Subject: rear shock absorber for our cargo three-wheeler

We build light three-wheeled delivery vans and need a hydraulic shock absorber for the rear suspension, 30,000 a year for new vehicles and spares. It should last 60,000 km without servicing on broken roads, in dust and monsoon water, at 0 to 45 °C.

It stands chassis end up, leaning 20° at most. Both ends take M10 x 1.5 lock nuts, tightened to 30 Nm. The rubber pads at the chassis have a 14 mm bore and must stay 24 mm high when the nut is tight. The bush in the swinging arm has its own steel sleeve, 12 mm in the bore and 35 mm long with its washers.

Our coil spring surrounds the damper and rests on it: 80 mm outside, 60 mm inside, wound right-hand, with an unground end, tapered to 7 mm thick at the tip, whose underside climbs 7 mm in its last turn. Its tip belongs 65 to 80 mm above the arm's bush. It presses with 3,000 N over a bump. Because it bows, everything inside it must stay within 50 mm diameter. Nothing may be wider than 105 mm.

Closed, we have 410 mm from tip to tip, and we need 70 mm of free travel. Beyond that the damper must cushion 2,500 N when the wheel is driven up and 3,000 N when it drops. In rebound we want 200 to 350 N at 0.13 m/s and 600 to 900 N at 0.5 m/s, with a quarter to a half of the latter in compression. Potholes drive the wheel up at 1.5 m/s.

Please aim at 1.1 kg with oil and 9 euros ex works.

We expect a normal suspension-parts maker: machining, presswork, forging, welding, heat treatment and painting, with foundries, moulders, powder-metal and plating firms and catalogue suppliers within reach.

**Design reasoning**

**What the road and the mounts ask**

The arm end sees the most. The spring presses with 3,000 N, the bump cushion adds 2,500 N, and at 1.5 m/s I allow 50 bar in the oil, which pushes on the 12 mm rod with 5 MPa x 113 mm² = 565 N. Together that is 6.1 kN in compression. When the wheel drops, the damper is pulled with 3,000 N. Each M10 nut at 30 Nm makes about 30 / (0.2 x 0.010) = 15 kN, more than any road load, so the nuts set the size of the mounts.

**Two tubes instead of one**

A single tube with gas behind a floating piston would fit. The rod displaces 113 mm² x 92.5 mm = 10.5 cm³. In a 25 mm bore, three times that volume plus a 15 mm floating piston takes about 80 mm at the foot. But its outer wall is also the bore for both pistons, and the spring seat has to be welded to that wall. Weld shrinkage or a stone dent would distort that bore. It also needs a high-pressure gas seal, which works against 9 euros.

I choose a 27 mm pressure tube inside a 37 mm shell. The gap of 3.8 mm a side is the reservoir, with air over the oil. Welds and dents stay in the shell. The price is that it must stand rod upward, as the brief allows.

**Travel and its two cushions**

Free travel is 80 mm. A rubber bump stop, 17 mm tall, gives 8 mm at 2,500 N by estimate. A polyurethane rebound buffer, 12 mm tall, gives 4.5 mm at 3,000 N. At full bump the piston nut is still 9.7 mm clear of the base valve's bolt. At full droop the piston band and the rod's bush are 39 mm apart, which keeps the rod guided.

**The rod, from chassis nut to piston**

A 10 mm rod would leave no shoulder under an M10 stud, so the rod is 12 mm, in 42CrMo4. The pads must keep their height, so the nut comes down on a 14 mm steel sleeve, 24 mm long. Its chamfered end has 49 mm², and 15 kN gives 304 MPa against 355 MPa for S355. The sleeve stands on a 3 mm dust cap. The rod's shoulder under that cap is only 20 mm² and would yield at 7 kN, so a 3 mm fillet weld shares the load.

Flats 6 mm across at the rod's tip hold it while the nut is tightened. At the other end an M6 spigot carries the piston.

**Valves that share one port pattern**

With a 25 mm bore the piston has 491 - 113 = 378 mm² above it, so 770 N needs 20 bar. Piston and base valve have the same two rings of eight 2 mm ports, with an intake disc on top.

Rebound oil first leaks through six notches, 1 x 0.3 mm each. Above about 18 bar it lifts the disc stack against a spring preloaded by 3.5 mm x 58.5 N/mm = 205 N. The stack slides on a spacer and stops after 0.6 mm. In compression the displaced oil bends thin discs clamped under the base valve, past two smaller notches.

**Shell, spring seat and arm stud**

The shell is S235 tube with a 1.2 mm wall, thin because of the mass target. A threaded closing ring would cut about 0.9 mm into that wall. A 2 mm wall to suit it adds some 140 g. Instead the mouth is rolled over the closing cap, and this lip clamps guide, pressure tube and base valve down onto the cone of the base cup.

The spring seat is a 2 mm dish, 92 mm across, whose floor climbs 7 mm under the spring's end to a step for its tip. The arm stud is welded to the cup by a ring 13 mm in diameter and 3 mm wide: 6.1 kN on 122 mm² is 50 MPa. Its 17 mm hexagon holds the body while the nut is tightened.

**Keeping oil in and grit out**

Oil that creeps past the bush drains to the reservoir through a 2 mm hole, so the rod seal sees only reservoir pressure. The seal has a sprung oil lip and a dust lip. A 0.8 mm dust tube, 43 mm outside, covers the rod. It clears the shell by 2.2 mm a side and still overlaps it by 22 mm at full droop.

**Processes for 30,000 a year**

Cup and seat are drawn from 2 mm sheet, with even thickness and round corners. Guide, piston and valve body are pressed and sintered, so the valve ports run along the axis; machining sixteen ports in each valve body would not suit the price. Stud, nut and collar are cold headed. Discs, shim and caps are stamped. The pressure tube is cold-drawn cylinder tube, used without honing, which also serves the price. The rod is turned, induction hardened, ground and hard chromed. The two cushions are moulded.

Bush, rod seal, O-ring and the base valve's bolt, washer and nut are catalogue parts.

**Order of assembly**

Stud, cup, shell and seat are welded, leak tested, washed and painted. The base valve is stacked on its bolt and pressed into the pressure tube. Sleeve and dust cap are welded to the bare rod, away from any rubber. The rod's end is first heated to about 250 °C and then cools slowly, as 42CrMo4 cracks beside a cold weld. Bump stop, closing cap, guide, buffer and collar then slide on from the piston end, followed by the piston and its valves; the M6 nut is tightened to 4 Nm with thread locker.

The pressure tube goes into the shell with 135 ml of oil, then the rod assembly, and the lip is rolled. After a damping test the dust tube is seam welded to its cap with the rod drawn out and the bump stop slid down, which keeps the heat away from the rubber.

**Check against the brief**

- **Closed length:** met, 369 mm with the bump stop just touching, where 410 mm is free.
- **Free travel:** met, 80 mm for the 70 mm needed.
- **Widths:** met, 43 mm inside the spring (limit 50) and 92 mm overall (limit 105).
- **Spring position:** met, the tip sits 72.5 mm above the arm's bush, between 65 and 80 mm.
- **Spring fit:** met, the 80 mm spring stands in an 83 mm dish, whose ramp follows its end coil to within 0.5 mm.
- **Mounts:** met for fit, with 16.8 mm of thread above the chassis sleeve and 13 mm beyond the arm's bush. Tightening is to be tested, but not with this sleeve: oiled threads raise the nut's force to about 30 / (0.15 x 0.010) = 20 kN, and the sleeve's end would see 405 MPa and yield. Its chamfer must go; the full 71 mm² would see 283 MPa.
- **Lean:** met by volume. At full droop about 34 ml of air takes 92 mm of the reservoir's height, and over 100 mm of oil stays above the base valve; a 20° lean tilts its surface by only 34.6 x tan 20° = 13 mm from side to side.
- **Spring load:** to be tested. The neck weld sees 3,000 / (π x 37 x 1.4) = 18 MPa; bending of the dish needs a load test.
- **Cushions:** to be tested. The squeezed bump stop swells to nearly 30 mm beside a lip of 30 mm bore, so the two may touch; if they do, the stop must be made slimmer, and of harder rubber to bear the same load.
- **Wheel drop:** to be tested. The weak links are the collar's 20 mm² hold in the rod's groove and the 1 mm rolled lip, which I estimate gives way at about 7 kN and which already holds the 5 kN clamp. A drop adds only part of its 3 kN to the lip, as it also eases the pressure tube: by the sections of shell and tube, 135 and 82 mm², the lip sees about 5 + 3 x 135 / 217 = 6.9 kN. If it yields, the clamp fades and only the 3 kN pull remains. 6.9 kN is too close to 7 kN, so the clamp must come down before release: 3 kN would put 4.9 kN on the lip and still leave 1.9 kN on the pressure tube.
- **Damping:** to be tested. I expect 275 N at 0.13 m/s, and 770 N against 260 N at 0.5 m/s. Near 0.22 m/s, where the rebound valve opens, the ratio may reach 4.4; smaller notches under the base valve would lower it.
- **Potholes at 1.5 m/s:** to be tested. At 50 bar the pressure tube's thinnest wall sees 5 x 25.2 / 1.8 = 70 MPa.
- **Mass:** missed. I carry 1,080 g for the dry parts, though 1.1 kg with 0.11 kg of oil in it asks for 0.99 kg, and I estimate 1.18 kg dry and 1.29 kg with oil. The walls are already thin, and cutting the travel to 70 mm would save only about 40 g, so the buyer must say before release whether 1.29 kg will do.
- **Life, dust, water and temperature:** to be tested.
- **Price:** not costed. The unhoned tube, sintered valves and rolled closure serve it, but only suppliers' quotes for 30,000 a year can show whether 9 euros is reached.

design.py (build123d, millimetres) builds the pieces and their assembly, and ends with product, the parts list, where each made piece names the folder of its shop programs. Its other words: bodies: what moves as one, the first standing still; joins: how the copies of a body hold; joints: a tree, each at 0 in the pose drawn; holds_by: the pair that keeps a setting, or hand, or load; lifted: off the floor for this move; stops: copies that meet at the end of a range; springs: their two ends; order: each copy with the way it comes from, and how far; show: about six seconds of the product at work; stands: false if it is held, hung or bolted down; mounted: what a wall, door or bench holds; bends: pressed aside as the other moves; part_of: the larger machine; carries: the load of its use; yearly: how many are made in a year; spec: the ratings, loads, sizes and flows of such a product.

FILE: design.py
"""Twin-tube shock absorber with two studs and a spring seat, for the rear axle of a light three-wheeler.

It holds 135 ml of mineral oil under an air cushion. In rebound and compression it gives about 275 and 110 N at 0.13 m/s,
and 770 and 260 N at 0.5 m/s.
Each piece is built along Z, which points to the rod's stud.
"""
from math import atan2, cos, degrees, hypot, pi, radians, sin, sqrt, tan

from build123d import *


STUD_D, STUD_PITCH = 10, 1.5  # both mounting studs: ISO metric M10
PLAY = 0.1  # on the diameter, where one piece slips over another
WELD_PLAY = 0.4  # on the diameter, where a drawn piece slips over the tube
TIGHT = 0.05  # on the diameter, in a press fit
LEAD, LEAD_L = 0.4, 0.7  # lead-ins for press fits, seals and the piston band
GRIP, HARD_GRIP = 0.6, 0.3  # on the diameter, where rubber and polyurethane grip steel

# Shell
TUBE_D = 37
TUBE_WALL, TUBE_LAP = 1.2, 10  # the welding jig sets how far the tube stands in the cup
MOUTH_D, MOUTH_H, LIP_BORE = 35, 11, 30  # bored for the guide, then rolled over the closing cap
LIP_R = 1  # inside the rolled lip, and on the coined edge of the closing cap that it bends round
CUP_R = 13
CUP_T, CUP_H, CUP_FLAT_D, CUP_FLAT_R = 2, 43, 20, 5
HEX_AF, HEX_H, HEX_TURN = 17, 7, 30  # for a 17 mm spanner
BOSS_D, BOSS_H = 16, 2  # weld boss, as wide as the cup's flat so that the cone takes the load
RING_D, RING_FOOT, RING_CREST, RING_H = 13, 2.5, 0.8, 0.8  # ring projection on the boss; it melts into a weld 3 wide
SHANK_D, SHANK_R, STUD_L, STUD_THREAD_L, STUD_CHAMFER = 9, 1, 49, 32, 1
SEAT_D, SEAT_WALL_D, SEAT_T, SEAT_DEPTH, SEAT_FLOOR_D = 92, 87, 2, 18, 50
SEAT_LIP_R, SEAT_R = 2, 4
SEAT_RIM_Z = 81.5
STEP_H, STEP_ARC, STEP_TURN = 7, 24, 220  # the floor winds up under the road spring's end coil, to a step that stops its tip
SEAT_NECK_DEPTH, SEAT_H = 23, 28  # funnel and neck behind the dish
WEEP_D, WEEP_R, WEEP_DEPTH, WEEP_TILT = 4, 22, 19.5, 60  # lets road water out of the funnel

# Rod and dust cover
STROKE, BUMP_GIVE, BUFFER_GIVE = 80, 8, 4.5  # free travel, and what the two elastic stops give beyond it
ROD_D, ROD_L = 11.93, 149  # ground size; chromed and polished it is 12 f7, as the bush and the seal want
STEM_L, STEM_THREAD_L = 45, 21
TIP_D, TIP_L, TIP_CHAMFER, TIP_AF, TIP_TURN = 7.6, 6, 0.5, 6, -30  # flats for a 6 mm spanner
SPIGOT_D, SPIGOT_PITCH, SPIGOT_L, SPIGOT_THREAD_L, SPIGOT_CHAMFER = 6, 1, 38, 13, 0.7  # ISO metric M6
ROD_GROOVE_D, ROD_GROOVE_W = 10.8, 3  # the collar is swaged into it
ROD_LEAD, ROD_LEAD_L, ROD_ROOT_R = 0.5, 1.5, 0.4  # lead-in for the seal, and the roots of stem and spigot
SLEEVE_D, SLEEVE_BORE, SLEEVE_L, SLEEVE_CHAMFER = 14, 10.3, 24, 0.5
DUST_CAP_D = 39.5
DUST_CAP_T, CAP_WELD = 3, 3  # the cap, and the leg of the weld under it
DUST_D, DUST_WALL, DUST_L = 43, 0.8, 126
SEAM_D, SEAM_W, RIDGES, RIDGE_SLANT, RIDGE_DEPTH = 41, 7, 80, 30, 0.3  # band left by the knurled welding wheel
BUMP_D, BUMP_TIP_D, BUMP_H, BUMP_R = 24, 22, 17, 0.5  # 80 Shore A: at its full give it bears 2,500 N and is 29.5 across
BUFFER_D, BUFFER_H, BUFFER_R, BUFFER_DRAFT = 20, 12, 1, 0.12  # 92 Shore A: at its full give it bears 3,000 N and is 23.5 across
COLLAR_D, COLLAR_T, COLLAR_NECK_D, COLLAR_H, COLLAR_GROOVE_Z = 23.5, 3, 15, 9, 1.5

# Pressure tube, guide and seal
BORE, CYLINDER_D, CYLINDER_L = 25, 27, 210
END_BORE, END_L, END_CHAMFER = 25.2, 5, 0.2  # both ends are bored for the spigots of guide and base valve
GUIDE_H, GUIDE_SPIGOT_H, GUIDE_WAIST_D, GUIDE_RIM_H = 20, 4, 28.5, 7
CHAMBER_D, CHAMBER_H, CHAMBER_DRAFT, DRAIN_D = 19, 4, 0.4, 2  # room under the seal and its drain to the reservoir
BUSH_BORE, BUSH_D, BUSH_H = 12, 14, 8  # ISO 3547 wrapped bush
ORING_BORE, ORING_CORD, GLAND_D, GLAND_H = 30, 2.5, 31, 3.3  # metric O-ring, squeezed 18 %
SEAL_D, SEAL_H, SEAL_WALL = 22, 7, 1.5  # damper rod seal 12 x 22 x 7
OIL_LIP_Z, OIL_LIP_T, OIL_ANGLE, AIR_ANGLE, GARTER_D = 1.8, 2, 50, 20, 1.4  # its sprung lip
LIP_RELIEF, WIPER_GAP = 1, 0.5  # behind the lips, and between its dust lip and the closing cap
CAP_D, CAP_T, CAP_BORE = 34.7, 2.5, 13  # it covers the seal and takes the bump stop

# Valves: piston and base valve have the same ports and seats
PORTS, PORT_D, INNER_PORT_R, OUTER_PORT_R = 8, 2, 5.7, 9.25
GALLERY_W, GALLERY_H, GALLERY_DRAFT = 2.5, 0.8, 0.15  # ring grooves between the seats
PISTON_D, PISTON_H = 23.5, 11
BAND_D, BAND_H, BAND_Z = 24.95, 10, 1
RIB_D, RIB_W, RIB_ZS = 22.8, 2, (2.5, 6)  # grooves that the band is formed into
BASE_D, BASE_H, BASE_FLANGE_H = 28.5, 8, 3.5
FOOT_H, FOOT_BORE, FOOT_CHAMFER, FOOT_GAP = 5.5, 22, 1.5, 7  # oil passes between the four feet
DISC_T, DISC_D, DISCS = 0.3, 16, 2
BASE_DISC_T, BASE_DISCS = 0.2, 3  # the compression stack, behind its bleed disc
NOTCH_W, NOTCH_L, NOTCHES, BASE_NOTCHES = 1, 2, 6, 2  # the bleeds set the forces at low speed
INTAKE_D, WINDOWS, WINDOW_D, WINDOW_R, INTAKE_LIFT = 23, 12, 1.7, 6.1, 1
RETAINER_D, RETAINER_T, RETAINER_STEM_D, RETAINER_HUB_D = 20, 2.5, 12.2, 9.2
PILOT_D, PILOT_H, PILOT_DRAFT = 14.2, 2, 0.2  # centres the intake spring
PLATE_T, REBOUND_LIFT, SPACER_D, SPACER_CHAMFER = 1.5, 0.6, 8, 0.2
NUT_AF, NUT_HEX_H, NUT_STEM_D, NUT_THREAD_L = 16, 6, 10, 14
SHIM_D, SHIM_T = 8.2, 0.5
M6_AF, M6_NUT_H, M6_LOCK_D, M6_LOCK_H = 10, 5.2, 9.4, 7  # ISO 7040 nut
M6_HEAD_H, BOLT_L, BOLT_THREAD_L = 4, 35, 18  # ISO 4014 bolt; its plain shank centres the compression stack
WASHER_D, WASHER_BORE, WASHER_T = 12, 6.4, 1.6  # ISO 7089
INTAKE_SPRING = dict(wire=1.4, outer=17.4, active_coils=3, free_length=12, fitted_length=11)  # opens at 0.2 bar
REBOUND_SPRING = dict(wire=2.5, outer=15.5, active_coils=3, free_length=20.5, fitted_length=17)  # opens at 18 bar

# Sizes that follow
TUBE_BORE = TUBE_D - 2 * TUBE_WALL
LIP_T = (TUBE_D - MOUTH_D) / 2
CUP_D = TUBE_D + WELD_PLAY + 2 * CUP_T
CUP_CONE_H = (CUP_D - CUP_FLAT_D) / 2
PROJECTION = [((RING_D + across) / 2, HEX_H + BOSS_H - down)
              for across, down in ((RING_FOOT, RING_H), (RING_CREST, 0), (-RING_CREST, 0), (-RING_FOOT, RING_H))]
VALVE_BORE = SPIGOT_D + PLAY
DISC_BORE, PLATE_BORE, INTAKE_BORE = SPACER_D + 2 * PLAY, SPACER_D + 3 * PLAY, RETAINER_HUB_D + 2 * PLAY
DUST_CAP_BORE = STUD_D + 2 * ROD_ROOT_R
GUIDE_FLOOR = GUIDE_H - SEAL_H - CHAMBER_H
DRAIN_Z = GUIDE_FLOOR + CHAMBER_H / 2
RETAINER_H = DISC_T + INTAKE_SPRING["fitted_length"] + RETAINER_T
REBOUND_STACK = (DISCS + 1) * DISC_T + PLATE_T
SPACER_L = REBOUND_STACK + REBOUND_LIFT
NUT_STEM_L = REBOUND_SPRING["fitted_length"] - REBOUND_LIFT

# Heights above the underside of the cup, with the bump stop just touching
TUBE_Z = CUP_H - TUBE_LAP
BASE_Z = (BASE_D - CUP_FLAT_D) / 2 - FOOT_CHAMFER + CUP_T * sqrt(2) + FOOT_H
BOLT_Z = BASE_Z - (BASE_DISCS + 1) * BASE_DISC_T - SHIM_T - WASHER_T
BASE_TOP = BASE_Z + BASE_H
CYLINDER_Z = BASE_Z + BASE_FLANGE_H
GUIDE_Z = CYLINDER_Z + CYLINDER_L - GUIDE_SPIGOT_H
CAP_Z = GUIDE_Z + GUIDE_H
DUST_CAP_Z = CAP_Z + CAP_T + BUMP_H
DUST_TOP = DUST_CAP_Z + DUST_CAP_T
ROD_Z = DUST_CAP_Z - ROD_L
PISTON_TOP = ROD_Z - RETAINER_H
PISTON_Z = PISTON_TOP - PISTON_H
NUT_HEX_Z = PISTON_Z - SPACER_L - NUT_STEM_L
BUFFER_Z = GUIDE_Z - STROKE - BUFFER_H
TUBE_L = CAP_Z + CAP_T + LIP_T - TUBE_Z
ROD_GROOVE_Z = BUFFER_Z - COLLAR_H + COLLAR_GROOVE_Z - ROD_Z

UP = (Align.CENTER, Align.CENTER, Align.MIN)
DOWN = (Align.CENTER, Align.CENTER, Align.MAX)


def section(*corners):
    """Half section of a round piece from (radius, z) corners; a third number rounds that corner."""
    with BuildSketch() as sketch:
        Polygon(*[corner[:2] for corner in corners], align=None)
        for r, z, radius in (corner for corner in corners if len(corner) == 3):
            fillet(sketch.vertices().sort_by_distance((r, z))[0], radius)
    return Plane.XZ * sketch.sketch


def ring(outer, bore, height):
    with BuildPart() as part:
        with BuildSketch():
            Circle(outer / 2)
            Circle(bore / 2, mode=Mode.SUBTRACT)
        extrude(amount=height)
    return part.part


def coil(spring):
    return ring(spring["outer"], spring["outer"] - 2 * spring["wire"], spring["fitted_length"])


def make_outer_tube():
    outer, inner, mouth, under = TUBE_D / 2, TUBE_BORE / 2, MOUTH_D / 2, TUBE_L - LIP_T
    with BuildPart() as tube:
        revolve(section(
            (inner, 0), (outer, 0), (outer, TUBE_L, LIP_R + LIP_T), (LIP_BORE / 2, TUBE_L), (LIP_BORE / 2, under),
            (mouth, under, LIP_R), (mouth, under - MOUTH_H), (inner, under - MOUTH_H - LEAD_L)))
    return tube.part


def make_base_cup():
    with BuildPart() as cup:
        revolve(section((0, 0), (CUP_FLAT_D / 2, 0, CUP_FLAT_R), (CUP_D / 2, CUP_CONE_H, CUP_R), (CUP_D / 2, CUP_H), (0, CUP_H)))
        offset(amount=-CUP_T, openings=cup.faces().sort_by(Axis.Z)[-1])
    return cup.part


def make_lower_stud():
    with BuildPart() as stud:
        Cylinder(SHANK_D / 2, STUD_L, align=DOWN)
        with Locations((0, 0, -STUD_L)):
            Cylinder(STUD_D / 2, STUD_THREAD_L, align=UP)
        chamfer(stud.edges().sort_by(Axis.Z)[0], STUD_CHAMFER)
        with BuildSketch():
            RegularPolygon(HEX_AF / 2, 6, major_radius=False)
        extrude(amount=HEX_H)
        fillet(stud.edges().filter_by(GeomType.CIRCLE).sort_by(Axis.Z)[-1], SHANK_R)
        with Locations((0, 0, HEX_H)):
            Cylinder(BOSS_D / 2, BOSS_H - RING_H, align=UP)
        revolve(section(*PROJECTION))
    return stud.part


def dish_section(turn, rise, slope, rim_d, neck_end):
    """Section of the seat where its floor has risen so far and has that slope along the coil."""
    wall, funnel, neck, floor = SEAT_WALL_D / 2, SEAT_FLOOR_D / 2, (TUBE_D + WELD_PLAY) / 2, rise - SEAT_DEPTH
    under, cone = floor - SEAT_T * hypot(1, slope), atan2(SEAT_NECK_DEPTH + floor, funnel - neck)
    return Rot(0, 0, turn) * section(
        (rim_d / 2, 0), (wall - SEAT_T, 0, SEAT_LIP_R + SEAT_T), (wall - SEAT_T, floor, SEAT_R),
        (funnel, floor, SEAT_R + SEAT_T), (neck, -SEAT_NECK_DEPTH, SEAT_R + SEAT_T), *neck_end,
        (neck + SEAT_T, -SEAT_NECK_DEPTH - SEAT_T * tan(pi / 4 - cone / 2), SEAT_R), (funnel + SEAT_T * tan(cone / 2), under, SEAT_R),
        (wall, under, SEAT_R + SEAT_T), (wall, -SEAT_T, SEAT_LIP_R), (rim_d / 2, -SEAT_T))


def dish(rim_d, *neck_end):
    """The ramp climbs evenly from the foot of the step, and the step falls back in an S."""
    steepest = pi / 2 * STEP_H / (radians(STEP_ARC) * (SEAT_FLOOR_D + SEAT_WALL_D) / 4)
    ramp = [(STEP_TURN + (360 - STEP_ARC) * i / 32, STEP_H * i / 32, 0) for i in range(33)]
    step = [(STEP_TURN - STEP_ARC * i / 8, STEP_H * sin(pi * i / 16) ** 2, steepest * sin(pi * i / 8)) for i in range(9)]
    with BuildPart() as part:
        for rows in (ramp, step):
            loft([dish_section(*row, rim_d, neck_end) for row in rows])
    return part.part


def make_spring_seat():
    neck = (TUBE_D + WELD_PLAY) / 2
    with BuildPart() as seat:
        add(dish(SEAT_D, (neck, -SEAT_H), (neck + SEAT_T, -SEAT_H)))
        with Locations((0, WEEP_R, -WEEP_DEPTH)):
            Cylinder(WEEP_D / 2, 3 * SEAT_T, rotation=(WEEP_TILT, 0, 0), mode=Mode.SUBTRACT)
    return seat.part


def make_piston_rod():
    rod, stem, tip, spigot, top = ROD_D / 2, STUD_D / 2, TIP_D / 2, SPIGOT_D / 2, ROD_L + STEM_L
    with BuildPart() as part:
        revolve(section(
            (0, -SPIGOT_L), (spigot - SPIGOT_CHAMFER, -SPIGOT_L), (spigot, SPIGOT_CHAMFER - SPIGOT_L), (spigot, 0, ROD_ROOT_R),
            (rod - ROD_LEAD, 0), (rod, ROD_LEAD_L), (rod, ROD_L), (stem, ROD_L, ROD_ROOT_R), (stem, top - (stem - tip)),
            (tip, top), (tip, top + TIP_L), (0, top + TIP_L)))
        chamfer(part.edges().sort_by(Axis.Z)[-1], TIP_CHAMFER)
        with Locations((0, 0, ROD_GROOVE_Z)):
            add(ring(ROD_D, ROD_GROOVE_D, ROD_GROOVE_W), mode=Mode.SUBTRACT)
        with BuildSketch(Plane.XY.offset(top)):
            with PolarLocations(TIP_AF / 2, 2):
                Rectangle(STUD_D, STUD_D, align=(Align.MIN, Align.CENTER))
        extrude(amount=TIP_L, mode=Mode.SUBTRACT)
    return part.part


def sleeve(outer, bore, length, bevel):
    with BuildPart() as part:
        Cylinder(outer / 2, length, align=UP)
        chamfer(part.edges().sort_by(Axis.Z)[-1], bevel)
        Hole(bore / 2)
    return part.part


def make_stud_sleeve():
    return sleeve(SLEEVE_D, SLEEVE_BORE, SLEEVE_L, SLEEVE_CHAMFER)


def make_dust_cap():
    return ring(DUST_CAP_D, DUST_CAP_BORE, DUST_CAP_T)


def make_dust_tube():
    outer, inner, cap = DUST_D / 2, DUST_D / 2 - DUST_WALL, DUST_CAP_D / 2
    taper, vee = degrees(atan2(outer - SEAM_D / 2, SEAM_W)), 2 * sqrt(2) * RIDGE_DEPTH
    with BuildPart() as tube:
        revolve(section((cap, 0), (SEAM_D / 2, 0), (outer, -SEAM_W), (outer, -DUST_L), (inner, -DUST_L), (inner, -SEAM_W), (cap, -DUST_CAP_T)))
        with Locations((0, 0, -SEAM_W / 2)), PolarLocations((DUST_D + SEAM_D) / 4 + RIDGE_DEPTH, RIDGES):
            with Locations(Rot(0, -taper, 0) * Rot(RIDGE_SLANT, 0, 0)):
                Box(vee, vee, SEAM_W, rotation=(0, 0, 45), mode=Mode.SUBTRACT)
    return tube.part


def make_bump_stop():
    """Countersunk at the top for the cap's weld, and at the tip for the bore of the closing cap."""
    bore, weld = (ROD_D - GRIP) / 2, ROD_D / 2 + CAP_WELD
    with BuildPart() as stop:
        revolve(section((bore, BUMP_H - weld + bore), (weld, BUMP_H), (BUMP_D / 2, BUMP_H), (BUMP_TIP_D / 2, 0, BUMP_R),
                        (CAP_BORE / 2, 0), (bore, CAP_BORE / 2 - bore)))
    return stop.part


def make_rebound_buffer():
    bore, outer = (ROD_D - HARD_GRIP) / 2, BUFFER_D / 2
    with BuildPart() as buffer:
        revolve(section((bore + BUFFER_DRAFT, 0), (outer, 0), (outer - BUFFER_DRAFT, BUFFER_H, BUFFER_R), (bore, BUFFER_H)))
    return buffer.part


def make_rebound_collar():
    dent = ROD_D + PLAY - ROD_GROOVE_D
    with BuildPart() as collar:
        add(ring(COLLAR_NECK_D, ROD_D + PLAY, COLLAR_H))
        with Locations((0, 0, COLLAR_H - COLLAR_T)):
            add(ring(COLLAR_D, ROD_D + PLAY, COLLAR_T))
        with Locations((0, 0, COLLAR_GROOVE_Z)):
            add(ring(ROD_D + PLAY, ROD_GROOVE_D, ROD_GROOVE_W))
            add(ring(COLLAR_NECK_D, COLLAR_NECK_D - dent, ROD_GROOVE_W), mode=Mode.SUBTRACT)
    return collar.part


def make_pressure_tube():
    end = [(BORE / 2, END_L + LEAD_L), (END_BORE / 2, END_L), (END_BORE / 2, END_CHAMFER), (END_BORE / 2 + END_CHAMFER, 0), (CYLINDER_D / 2, 0)]
    with BuildPart() as tube:
        revolve(section(*end, *[(r, CYLINDER_L - z) for r, z in reversed(end)]))
    return tube.part


def make_rod_guide():
    spigot, waist, rim, ledge = (END_BORE + TIGHT) / 2, GUIDE_WAIST_D / 2, (MOUTH_D - PLAY) / 2, GUIDE_H - SEAL_H
    with BuildPart() as guide:
        revolve(section(
            (BUSH_D / 2, LEAD_L), (BUSH_D / 2 + LEAD, 0), (spigot - LEAD, 0), (spigot, LEAD_L), (spigot, GUIDE_SPIGOT_H),
            (waist, GUIDE_SPIGOT_H), (waist, GUIDE_H - GUIDE_RIM_H),
            (rim, GUIDE_H - GUIDE_RIM_H), (rim, GUIDE_H - GLAND_H), (GLAND_D / 2, GUIDE_H - GLAND_H), (GLAND_D / 2, GUIDE_H),
            (SEAL_D / 2 + LEAD, GUIDE_H), (SEAL_D / 2, GUIDE_H - LEAD_L), (SEAL_D / 2, ledge),
            (CHAMBER_D / 2, ledge), (CHAMBER_D / 2 - CHAMBER_DRAFT, GUIDE_FLOOR), (BUSH_D / 2, GUIDE_FLOOR)))
        with BuildSketch(Plane.YZ):
            with Locations((0, DRAIN_Z)):
                Circle(DRAIN_D / 2)
        extrude(amount=waist, mode=Mode.SUBTRACT)
    return guide.part


def make_guide_bush():
    return ring(BUSH_D + TIGHT, BUSH_BORE, BUSH_H)


def make_o_ring():
    with BuildPart() as o_ring:
        Torus((ORING_BORE + ORING_CORD) / 2, ORING_CORD / 2)
    return o_ring.part


def make_rod_seal():
    """The oil lies under z = 0 and in the groove. The sprung lip turns its steep flank to the oil, the dust lip its edge to the air."""
    edge, outer, wiper = (ROD_D - GRIP) / 2, (SEAL_D + HARD_GRIP) / 2, SEAL_H - WIPER_GAP
    relief, back, groove, roof = edge + LIP_RELIEF, edge + OIL_LIP_T, outer - SEAL_WALL, SEAL_H - SEAL_WALL
    nose, heel = OIL_LIP_Z - LIP_RELIEF * tan(radians(OIL_ANGLE)), OIL_LIP_Z + LIP_RELIEF / tan(radians(AIR_ANGLE))
    with BuildPart() as seal:
        revolve(section(
            (back, nose), (relief, nose), (edge, OIL_LIP_Z), (relief, heel), (edge, wiper), (back, wiper), (back, SEAL_H),
            (outer, SEAL_H), (outer, LEAD_L), (outer - LEAD, 0), (groove, 0), (groove, roof), (back, roof)))
        with Locations((0, 0, OIL_LIP_Z + GARTER_D / 4)):
            Torus(back + GARTER_D / 4, GARTER_D / 2)
    return seal.part


def make_closing_cap():
    with BuildPart() as cap:
        add(ring(CAP_D, CAP_BORE, CAP_T))
        fillet(cap.edges().group_by(Axis.Z)[-1].sort_by(SortBy.RADIUS)[-1], LIP_R)
    return cap.part


def gallery(inner, outer, z, way):
    """Section of a ring groove in the face at z, sunk upward (way 1) or downward (way -1)."""
    floor = z + way * GALLERY_H
    return section((inner, z), (outer, z), (outer - GALLERY_DRAFT, floor), (inner + GALLERY_DRAFT, floor))


def valve_body(diameter, height):
    """Oil goes up the outer ports to the intake disc on top, and down the inner ports to the discs underneath."""
    half = GALLERY_W / 2
    with BuildPart() as body:
        add(ring(diameter, VALVE_BORE, height))
        for r in (INNER_PORT_R, OUTER_PORT_R):
            revolve(gallery(r - half, r + half, height, -1), mode=Mode.SUBTRACT)
        revolve(gallery(INNER_PORT_R - half, INNER_PORT_R + half, 0, 1), mode=Mode.SUBTRACT)
        revolve(gallery(OUTER_PORT_R - half, diameter, 0, 1), mode=Mode.SUBTRACT)
        with PolarLocations(INNER_PORT_R, PORTS):
            Hole(PORT_D / 2)
        with PolarLocations(OUTER_PORT_R, PORTS, 180 / PORTS):
            Hole(PORT_D / 2)
    return body.part


def make_piston():
    with BuildPart() as piston:
        add(valve_body(PISTON_D, PISTON_H))
        with Locations(*[(0, 0, z) for z in RIB_ZS]):
            add(ring(PISTON_D, RIB_D, RIB_W), mode=Mode.SUBTRACT)
    return piston.part


def make_piston_band():
    with BuildPart() as band:
        add(ring(BAND_D, PISTON_D, BAND_H))
        with Locations(*[(0, 0, z - BAND_Z) for z in RIB_ZS]):
            add(ring(PISTON_D, RIB_D, RIB_W))
    return band.part

def make_base_valve():
    outer = BASE_D / 2
    with BuildPart() as valve:
        revolve(section((FOOT_BORE / 2, -FOOT_H), (outer - FOOT_CHAMFER, -FOOT_H), (outer, FOOT_CHAMFER - FOOT_H),
                        (outer, BASE_FLANGE_H), (FOOT_BORE / 2, BASE_FLANGE_H)))
        with Locations((0, 0, GALLERY_H)), PolarLocations(0, 2, 45, 180):
            Box(2 * BASE_D, FOOT_GAP, 2 * FOOT_H, align=DOWN, mode=Mode.SUBTRACT)
        add(valve_body(END_BORE + TIGHT, BASE_H))
        chamfer(valve.edges().group_by(Axis.Z)[-1].sort_by(SortBy.RADIUS)[-1], LEAD)
    return valve.part


def make_intake_disc():
    with BuildPart() as disc:
        add(ring(INTAKE_D, INTAKE_BORE, DISC_T))
        with PolarLocations(WINDOW_R, WINDOWS):
            Hole(WINDOW_D / 2)
    return disc.part


def make_intake_spring():
    return coil(INTAKE_SPRING)


def make_retainer():
    """The hub guides the intake disc, the slim stem stops it and leaves room for the oil, and the flange seats its spring."""
    with BuildPart() as retainer:
        for diameter, z in ((RETAINER_HUB_D, 0), (RETAINER_STEM_D, DISC_T + INTAKE_LIFT), (RETAINER_D, RETAINER_H - RETAINER_T)):
            with Locations((0, 0, z)):
                Cylinder(diameter / 2, RETAINER_H - z, align=UP)
        with Locations((0, 0, RETAINER_H - RETAINER_T - PILOT_H)):
            Cone(PILOT_D / 2 - PILOT_DRAFT, PILOT_D / 2, PILOT_H, align=UP)
        with Locations((0, 0, RETAINER_H)):
            CounterSinkHole(VALVE_BORE / 2, VALVE_BORE / 2 + ROD_ROOT_R, counter_sink_angle=90)
    return retainer.part


def notched(bore, thickness, notches):
    with BuildPart() as disc:
        add(ring(DISC_D, bore, thickness))
        with BuildSketch():
            with PolarLocations(DISC_D / 2, notches, 90):
                SlotOverall(2 * NOTCH_L, NOTCH_W)
        extrude(amount=thickness, mode=Mode.SUBTRACT)
    return disc.part


def make_bleed_disc():
    return notched(DISC_BORE, DISC_T, NOTCHES)


def make_rebound_disc():
    return ring(DISC_D, DISC_BORE, DISC_T)


def make_rebound_plate():
    return ring(DISC_D, PLATE_BORE, PLATE_T)


def make_rebound_spring():
    return coil(REBOUND_SPRING)


def make_valve_spacer():
    """The rebound stack is laid over it before the spring and nut go on, and slides on it."""
    return sleeve(SPACER_D, VALVE_BORE, SPACER_L, SPACER_CHAMFER)


def make_piston_nut():
    """It clamps spacer, piston and retainer against the rod's shoulder, and its face stops the rebound stack. Tightened to 4 Nm."""
    with BuildPart() as nut:
        with BuildSketch(Plane.XY.offset(-NUT_STEM_L)):
            RegularPolygon(NUT_AF / 2, 6, major_radius=False)
        extrude(amount=-NUT_HEX_H)
        Cylinder(NUT_STEM_D / 2, NUT_STEM_L, align=DOWN)
        Hole((SPIGOT_D - SPIGOT_PITCH) / 2)
        Hole(SPIGOT_D / 2, NUT_THREAD_L)
    return nut.part


def make_base_bleed_disc():
    return notched(VALVE_BORE, BASE_DISC_T, BASE_NOTCHES)


def make_compression_disc():
    return ring(DISC_D, VALVE_BORE, BASE_DISC_T)


def make_pivot_shim():
    """The compression discs bend round its edge: 0.04 mm off their seat at 0.5 m/s."""
    return ring(SHIM_D, VALVE_BORE, SHIM_T)


def make_backing_washer():
    return ring(WASHER_D, WASHER_BORE, WASHER_T)


def make_valve_bolt():
    with BuildPart() as bolt:
        with BuildSketch():
            RegularPolygon(M6_AF / 2, 6, major_radius=False)
        extrude(amount=M6_HEAD_H)
        Cylinder(SPIGOT_D / 2, BOLT_L, align=DOWN)
    return bolt.part


def make_valve_nut():
    with BuildPart() as nut:
        with BuildSketch():
            RegularPolygon(M6_AF / 2, 6, major_radius=False)
        extrude(amount=M6_NUT_H)
        Cylinder(M6_LOCK_D / 2, M6_LOCK_H, align=UP)
        Hole(SPIGOT_D / 2)
    return nut.part


TILT = atan2((SEAT_D - SEAM_D) / 2, DUST_TOP - SEAT_RIM_Z)
LYING = Pos(0, 0, SEAT_RIM_Z * sin(TILT) + SEAT_D / 2 * cos(TILT)) * Rot(0, -90 - degrees(TILT), 0)
OUT = Vector(-cos(TILT), 0, -sin(TILT))


def at(height):
    return LYING * Pos(0, 0, height)


if __name__ == "__main__":
    intake_disc, intake_spring, retainer = make_intake_disc(), make_intake_spring(), make_retainer()
    rebound_disc, compression_disc = make_rebound_disc(), make_compression_disc()
    assembly = Compound(children=[
        at(TUBE_Z) * make_outer_tube(),  # Outer tube-1
        at(0) * make_base_cup(),  # Base cup-1
        at(-BOSS_H - HEX_H) * Rot(0, 0, HEX_TURN) * make_lower_stud(),  # Lower stud-1
        at(SEAT_RIM_Z) * make_spring_seat(),  # Spring seat-1
        at(CYLINDER_Z) * make_pressure_tube(),  # Pressure tube-1
        at(BASE_Z) * make_base_valve(),  # Base valve-1
        at(BASE_Z - BASE_DISC_T) * make_base_bleed_disc(),  # Base bleed disc-1
        *[at(BASE_Z - (i + 2) * BASE_DISC_T) * compression_disc for i in range(BASE_DISCS)],  # Compression disc
        at(BOLT_Z + WASHER_T) * make_pivot_shim(),  # Pivot shim-1
        at(BOLT_Z) * make_backing_washer(),  # Backing washer-1
        at(BOLT_Z) * Rot(180, 0, 0) * make_valve_bolt(),  # Valve bolt-1
        at(BASE_TOP + RETAINER_H) * make_valve_nut(),  # Valve nut-1
        *[at(z) * intake_disc for z in (BASE_TOP, PISTON_TOP)],  # Intake disc
        *[at(z + DISC_T) * intake_spring for z in (BASE_TOP, PISTON_TOP)],  # Intake spring
        *[at(z) * retainer for z in (BASE_TOP, PISTON_TOP)],  # Retainer
        at(GUIDE_Z) * make_rod_guide(),  # Rod guide-1
        at(GUIDE_Z + (GUIDE_FLOOR - BUSH_H) / 2) * make_guide_bush(),  # Guide bush-1
        at(CAP_Z - GLAND_H / 2) * make_o_ring(),  # O-ring-1
        at(CAP_Z - SEAL_H) * make_rod_seal(),  # Rod seal-1
        at(CAP_Z) * make_closing_cap(),  # Closing cap-1
        at(ROD_Z) * Rot(0, 0, TIP_TURN) * make_piston_rod(),  # Piston rod-1
        at(DUST_CAP_Z) * make_dust_cap(),  # Dust cap-1
        at(DUST_TOP) * make_stud_sleeve(),  # Stud sleeve-1
        at(DUST_TOP) * make_dust_tube(),  # Dust tube-1
        at(CAP_Z + CAP_T) * make_bump_stop(),  # Bump stop-1
        at(BUFFER_Z) * make_rebound_buffer(),  # Rebound buffer-1
        at(BUFFER_Z - COLLAR_H) * make_rebound_collar(),  # Rebound collar-1
        at(PISTON_Z) * make_piston(),  # Piston-1
        at(PISTON_Z + BAND_Z) * make_piston_band(),  # Piston band-1
        at(PISTON_Z - DISC_T) * make_bleed_disc(),  # Bleed disc-1
        *[at(PISTON_Z - (i + 2) * DISC_T) * rebound_disc for i in range(DISCS)],  # Rebound disc
        at(PISTON_Z - REBOUND_STACK) * make_rebound_plate(),  # Rebound plate-1
        at(PISTON_Z) * Rot(180, 0, 0) * make_valve_spacer(),  # Valve spacer-1
        at(NUT_HEX_Z) * make_rebound_spring(),  # Rebound spring-1
        at(PISTON_Z - SPACER_L) * make_piston_nut(),  # Piston nut-1
    ])


def point(height, radius=0):
    return (at(height) * Pos(radius, 0, 0)).position


def made(name, material, finish, **words):
    return {name: {"folder": name.lower().replace(" ", "_"), "material": material, "finish": finish, **words}}


def thread(male, d, pitch, start, end):
    return {"male": male, "d": d, "pitch": pitch, "from": [0, 0, start], "to": [0, 0, end]}


def put(way, travel, *copies):
    return [{"put": [copy], "from": way, "travel": travel} for copy in copies]


PAINT = "black paint"
ABOVE_PISTON = point(ROD_Z + RETAINER_T, RETAINER_D / 2)
UNDER_PISTON = point((BOLT_Z + BOLT_L + NUT_HEX_Z - NUT_HEX_H) / 2)
RESERVOIR = point(SEAT_RIM_Z, (CYLINDER_D + TUBE_BORE) / 4)
product = {
    "name": "Twin-tube shock absorber with spring seat",
    "yearly": 30000,
    "part_of": "rear suspension of a light three-wheeler",
    "pieces": {  # the oil fill is not listed as a piece
        **made("Outer tube", "mild steel S235", PAINT, set=True),
        **made("Base cup", "structural steel S355", PAINT),
        **made("Lower stud", "bolt steel 23MnB4", "steel"),  # its hexagon is painted with the shell
        **made("Spring seat", "mild steel S235", PAINT),
        **made("Pressure tube", "mild steel S235", "steel"),
        **made("Base valve", "sintered steel", "blackened steel"),
        **made("Compression disc", "spring steel", "steel", flexible=True),  # they open by bending and so have no joint
        **made("Base bleed disc", "spring steel", "steel", flexible=True),
        **made("Pivot shim", "spring steel", "steel"),
        **made("Intake disc", "spring steel", "steel"),
        **made("Intake spring", "spring steel", "steel"),
        **made("Retainer", "sintered steel", "steel"),
        **made("Rod guide", "sintered steel", "blackened steel"),
        **made("Closing cap", "structural steel S355", "zinc steel"),
        **made("Piston rod", "alloy steel 42CrMo4", "steel",  # the ends are bare, the running length is hard chromed
               threads=[thread(True, SPIGOT_D, SPIGOT_PITCH, -SPIGOT_L, SPIGOT_THREAD_L - SPIGOT_L)]),
        **made("Dust cap", "structural steel S355", PAINT),
        **made("Stud sleeve", "structural steel S355", PAINT),
        **made("Dust tube", "mild steel S235", PAINT, set=True),
        **made("Bump stop", "rubber NBR", "black rubber"),
        **made("Rebound buffer", "TPU", "#c8a040 plastic"),
        **made("Rebound collar", "cold-heading steel C10C", "steel", set=True),
        **made("Piston", "sintered steel", "blackened steel"),
        **made("Piston band", "PTFE", "dark grey plastic", set=True),
        **made("Bleed disc", "spring steel", "steel"),
        **made("Rebound disc", "spring steel", "steel"),
        **made("Rebound plate", "steel DC01", "steel"),
        **made("Valve spacer", "structural steel S355", "steel"),
        **made("Rebound spring", "spring steel", "steel"),
        **made("Piston nut", "cold-heading steel C10C", "steel", threads=[thread(False, SPIGOT_D, SPIGOT_PITCH, 0, -NUT_THREAD_L)]),
        "Guide bush": {"bought": "PTFE-lined wrapped plain bush 12 x 14 x 8", "material": "steel", "finish": "bronze", "grams": 3},
        "Rod seal": {"bought": "damper rod seal 12 x 22 x 7, NBR, with garter spring and dust lip", "material": "rubber NBR", "finish": "black rubber", "grams": 4},
        "O-ring": {"bought": "ORING 30x2.5", "material": "rubber NBR"},
        "Backing washer": {"bought": "ISO7089 M6"},
        "Valve bolt": {"bought": "hexagon bolt ISO 4014 M6 x 35, class 8.8", "material": "steel", "finish": "steel", "grams": 10,
                       "threads": [thread(True, SPIGOT_D, SPIGOT_PITCH, -BOLT_L, BOLT_THREAD_L - BOLT_L)]},
        "Valve nut": {"bought": "ISO7040 M6"},
    },
    "bodies": {
        "shell": ["Outer tube-1"],
        "rod": ["Piston rod-1", "Dust cap-1", "Stud sleeve-1", "Dust tube-1", "Bump stop-1", "Rebound buffer-1", "Rebound collar-1",
                "Retainer-2", "Intake spring-2", "Piston-1", "Piston band-1", "Valve spacer-1", "Rebound spring-1", "Piston nut-1"],
        "base intake": ["Intake disc-1"],
        "piston intake": ["Intake disc-2"],
        "rebound valve": ["Bleed disc-1", "Rebound disc-1", "Rebound disc-2", "Rebound plate-1"],
    },
    "joins": [
        ["Lower stud-1", "Base cup-1", "weld"],  # ring projection weld
        ["Base cup-1", "Outer tube-1", "weld"],  # oil-tight fillet, MIG
        ["Spring seat-1", "Outer tube-1", "weld"],  # fillet at the neck, MIG
        ["Stud sleeve-1", "Dust cap-1", "weld"],  # resistance weld; the tube's end is its own projection
        ["Dust cap-1", "Piston rod-1", "weld"],  # fillet under the cap, MIG; with the shoulder it bears 30 kN, the mounting nut's 30 Nm give 15
        ["Dust tube-1", "Dust cap-1", "weld"],  # resistance seam weld
        ["Outer tube-1", "Closing cap-1", "stake"],  # a lip rolled under load; it clamps the whole cylinder against the cup
        ["Base valve-1", "Pressure tube-1", "press"],
        ["Rod guide-1", "Pressure tube-1", "press"],
        ["Guide bush-1", "Rod guide-1", "press"],
        ["Rod seal-1", "Rod guide-1", "press"],
        ["Rebound collar-1", "Piston rod-1", "crimp"],
        ["Rebound buffer-1", "Piston rod-1", "press"],
        ["Bump stop-1", "Piston rod-1", "press"],
        ["Piston band-1", "Piston-1", "crimp"],  # warm-formed into the grooves
        ["Piston nut-1", "Piston rod-1", "glue"],  # a dry patch of thread-locking adhesive
    ],
    "joints": [
        {"name": "stroke", "type": "turn-slide", "on": "shell", "moves": "rod", "at": point(GUIDE_Z), "axis": OUT,
         "range": [-BUMP_GIVE, STROKE + BUFFER_GIVE], "holds_by": ["Rod seal-1", "Piston rod-1"], "lifted": True},
        {"name": "refill", "type": "slide", "on": "shell", "moves": "base intake", "at": point(BASE_TOP), "axis": OUT, "range": [0, INTAKE_LIFT], "holds_by": "load"},
        {"name": "bypass", "type": "slide", "on": "rod", "moves": "piston intake", "at": point(PISTON_TOP), "axis": OUT, "range": [0, INTAKE_LIFT], "holds_by": "load"},
        {"name": "rebound", "type": "slide", "on": "rod", "moves": "rebound valve", "at": point(PISTON_Z), "axis": -OUT, "range": [0, REBOUND_LIFT], "holds_by": "load"},
    ],
    "stops": [
        {"joint": "stroke.slide", "at": -BUMP_GIVE, "between": ["Bump stop-1", "Closing cap-1"]},
        {"joint": "stroke.slide", "at": STROKE + BUFFER_GIVE, "between": ["Rebound buffer-1", "Rod guide-1"]},
        {"joint": "refill", "at": 0, "between": ["Intake disc-1", "Base valve-1"]},
        {"joint": "refill", "at": INTAKE_LIFT, "between": ["Intake disc-1", "Retainer-1"]},
        {"joint": "bypass", "at": 0, "between": ["Intake disc-2", "Piston-1"]},
        {"joint": "bypass", "at": INTAKE_LIFT, "between": ["Intake disc-2", "Retainer-2"]},
        {"joint": "rebound", "at": 0, "between": ["Bleed disc-1", "Piston-1"]},
        {"joint": "rebound", "at": REBOUND_LIFT, "between": ["Rebound plate-1", "Piston nut-1"]},
    ],
    "bends": [
        ["Bump stop-1", "Closing cap-1"],
        ["Rebound buffer-1", "Rod guide-1"],
    ],
    "springs": [
        {"copy": "Intake spring-1", "from": ["base intake", point(BASE_TOP + DISC_T)], "to": ["shell", point(BASE_TOP + RETAINER_H - RETAINER_T)]},
        {"copy": "Intake spring-2", "from": ["piston intake", point(PISTON_TOP + DISC_T)], "to": ["rod", point(ROD_Z - RETAINER_T)]},
        {"copy": "Rebound spring-1", "from": ["rod", point(NUT_HEX_Z)], "to": ["rebound valve", point(PISTON_Z - REBOUND_STACK)]},
    ],
    "order": [  # split jaws centre the intake discs by their rims while each nut is run up
        {"put": ["Base cup-1"]},
        *put(-OUT, 20, "Lower stud-1"),
        *put(OUT, 250, "Outer tube-1", "Spring seat-1"),
        {"group": "cylinder", "steps": [
            {"put": ["Valve bolt-1"]},
            *put(OUT, 45, "Backing washer-1", "Pivot shim-1", *[f"Compression disc-{i}" for i in range(BASE_DISCS, 0, -1)],
                 "Base bleed disc-1", "Base valve-1", "Intake disc-1", "Intake spring-1", "Retainer-1", "Valve nut-1", "Pressure tube-1")]},
        *put(OUT, 250, "@cylinder"),  # the oil is metered in here
        {"group": "guide", "steps": [{"put": ["Rod guide-1"]}, *put(-OUT, 20, "Guide bush-1"), *put(OUT, 10, "Rod seal-1", "O-ring-1")]},
        {"group": "banded piston", "steps": [{"put": ["Piston-1"]}, *put(OUT, 15, "Piston band-1")]},
        {"group": "sleeved cap", "steps": [{"put": ["Dust cap-1"]}, *put(OUT, 10, "Stud sleeve-1")]},
        {"group": "rod", "steps": [
            {"put": ["Piston rod-1"]},
            *put(OUT, 55, "@sleeved cap"),  # welded on while the rod is bare
            # A thin cone shields the seal from the thread and the groove.
            *put(-OUT, 210, "Bump stop-1", "Closing cap-1", "@guide", "Rebound buffer-1", "Rebound collar-1"),
            *put(-OUT, 45, "Retainer-2", "Intake spring-2", "Intake disc-2", "@banded piston", "Valve spacer-1",
                 "Bleed disc-1", "Rebound disc-1", "Rebound disc-2", "Rebound plate-1", "Rebound spring-1", "Piston nut-1")]},
        *put(OUT, 210, "@rod"),  # the lip is rolled here, with the rod drawn out
        *put(OUT, 210, "Dust tube-1"),  # the rod is drawn out and the bump stop slid down it while the seam is welded
    ],
    "show": [
        {"move": {"rebound": REBOUND_LIFT, "refill": INTAKE_LIFT}, "seconds": 0.2},
        {"move": {"stroke.slide": STROKE}, "seconds": 2.5},
        {"move": {"rebound": 0, "refill": 0, "bypass": INTAKE_LIFT}, "seconds": 0.3},
        {"move": {"stroke.slide": 0}, "seconds": 1.5},
        {"move": {"bypass": 0}, "seconds": 0.2},
    ],
    "stands": False,
    "mounted": ["Lower stud-1", "Piston rod-1"],  # in the vehicle both studs sit in rubber pads
    "carries": [
        {"on": ["Spring seat-1"], "newtons": 3000, "way": -OUT},  # the road spring over a bump
        {"on": ["Closing cap-1"], "newtons": 2500, "way": -OUT},  # the bump stop
    ],
    "spec": {
        "grams": 1080,
        "mates": [["Piston rod-1", "M10"], ["Lower stud-1", "M10"]],
        "loads": [
            {"in": "Pressure tube-1", "bar": 50},  # compression at 1.5 m/s
            {"in": "Outer tube-1", "bar": 3},
            {"on": "Rebound collar-1", "newtons": 3000, "way": -OUT},  # the wheel dropping onto the rebound buffer
        ],
        "flows": [
            {"of": "oil", "bar": 25, "in": ABOVE_PISTON, "out": UNDER_PISTON, "open": {"rebound": REBOUND_LIFT}, "shut": {"rebound": 0}},  # but for the bleed
            {"of": "oil", "bar": 1, "in": UNDER_PISTON, "out": ABOVE_PISTON, "open": {"bypass": INTAKE_LIFT}, "shut": {"bypass": 0}},
            {"of": "oil", "bar": 1, "in": RESERVOIR, "out": UNDER_PISTON, "open": {"refill": INTAKE_LIFT}, "shut": {"refill": 0}},
        ],
    },
}
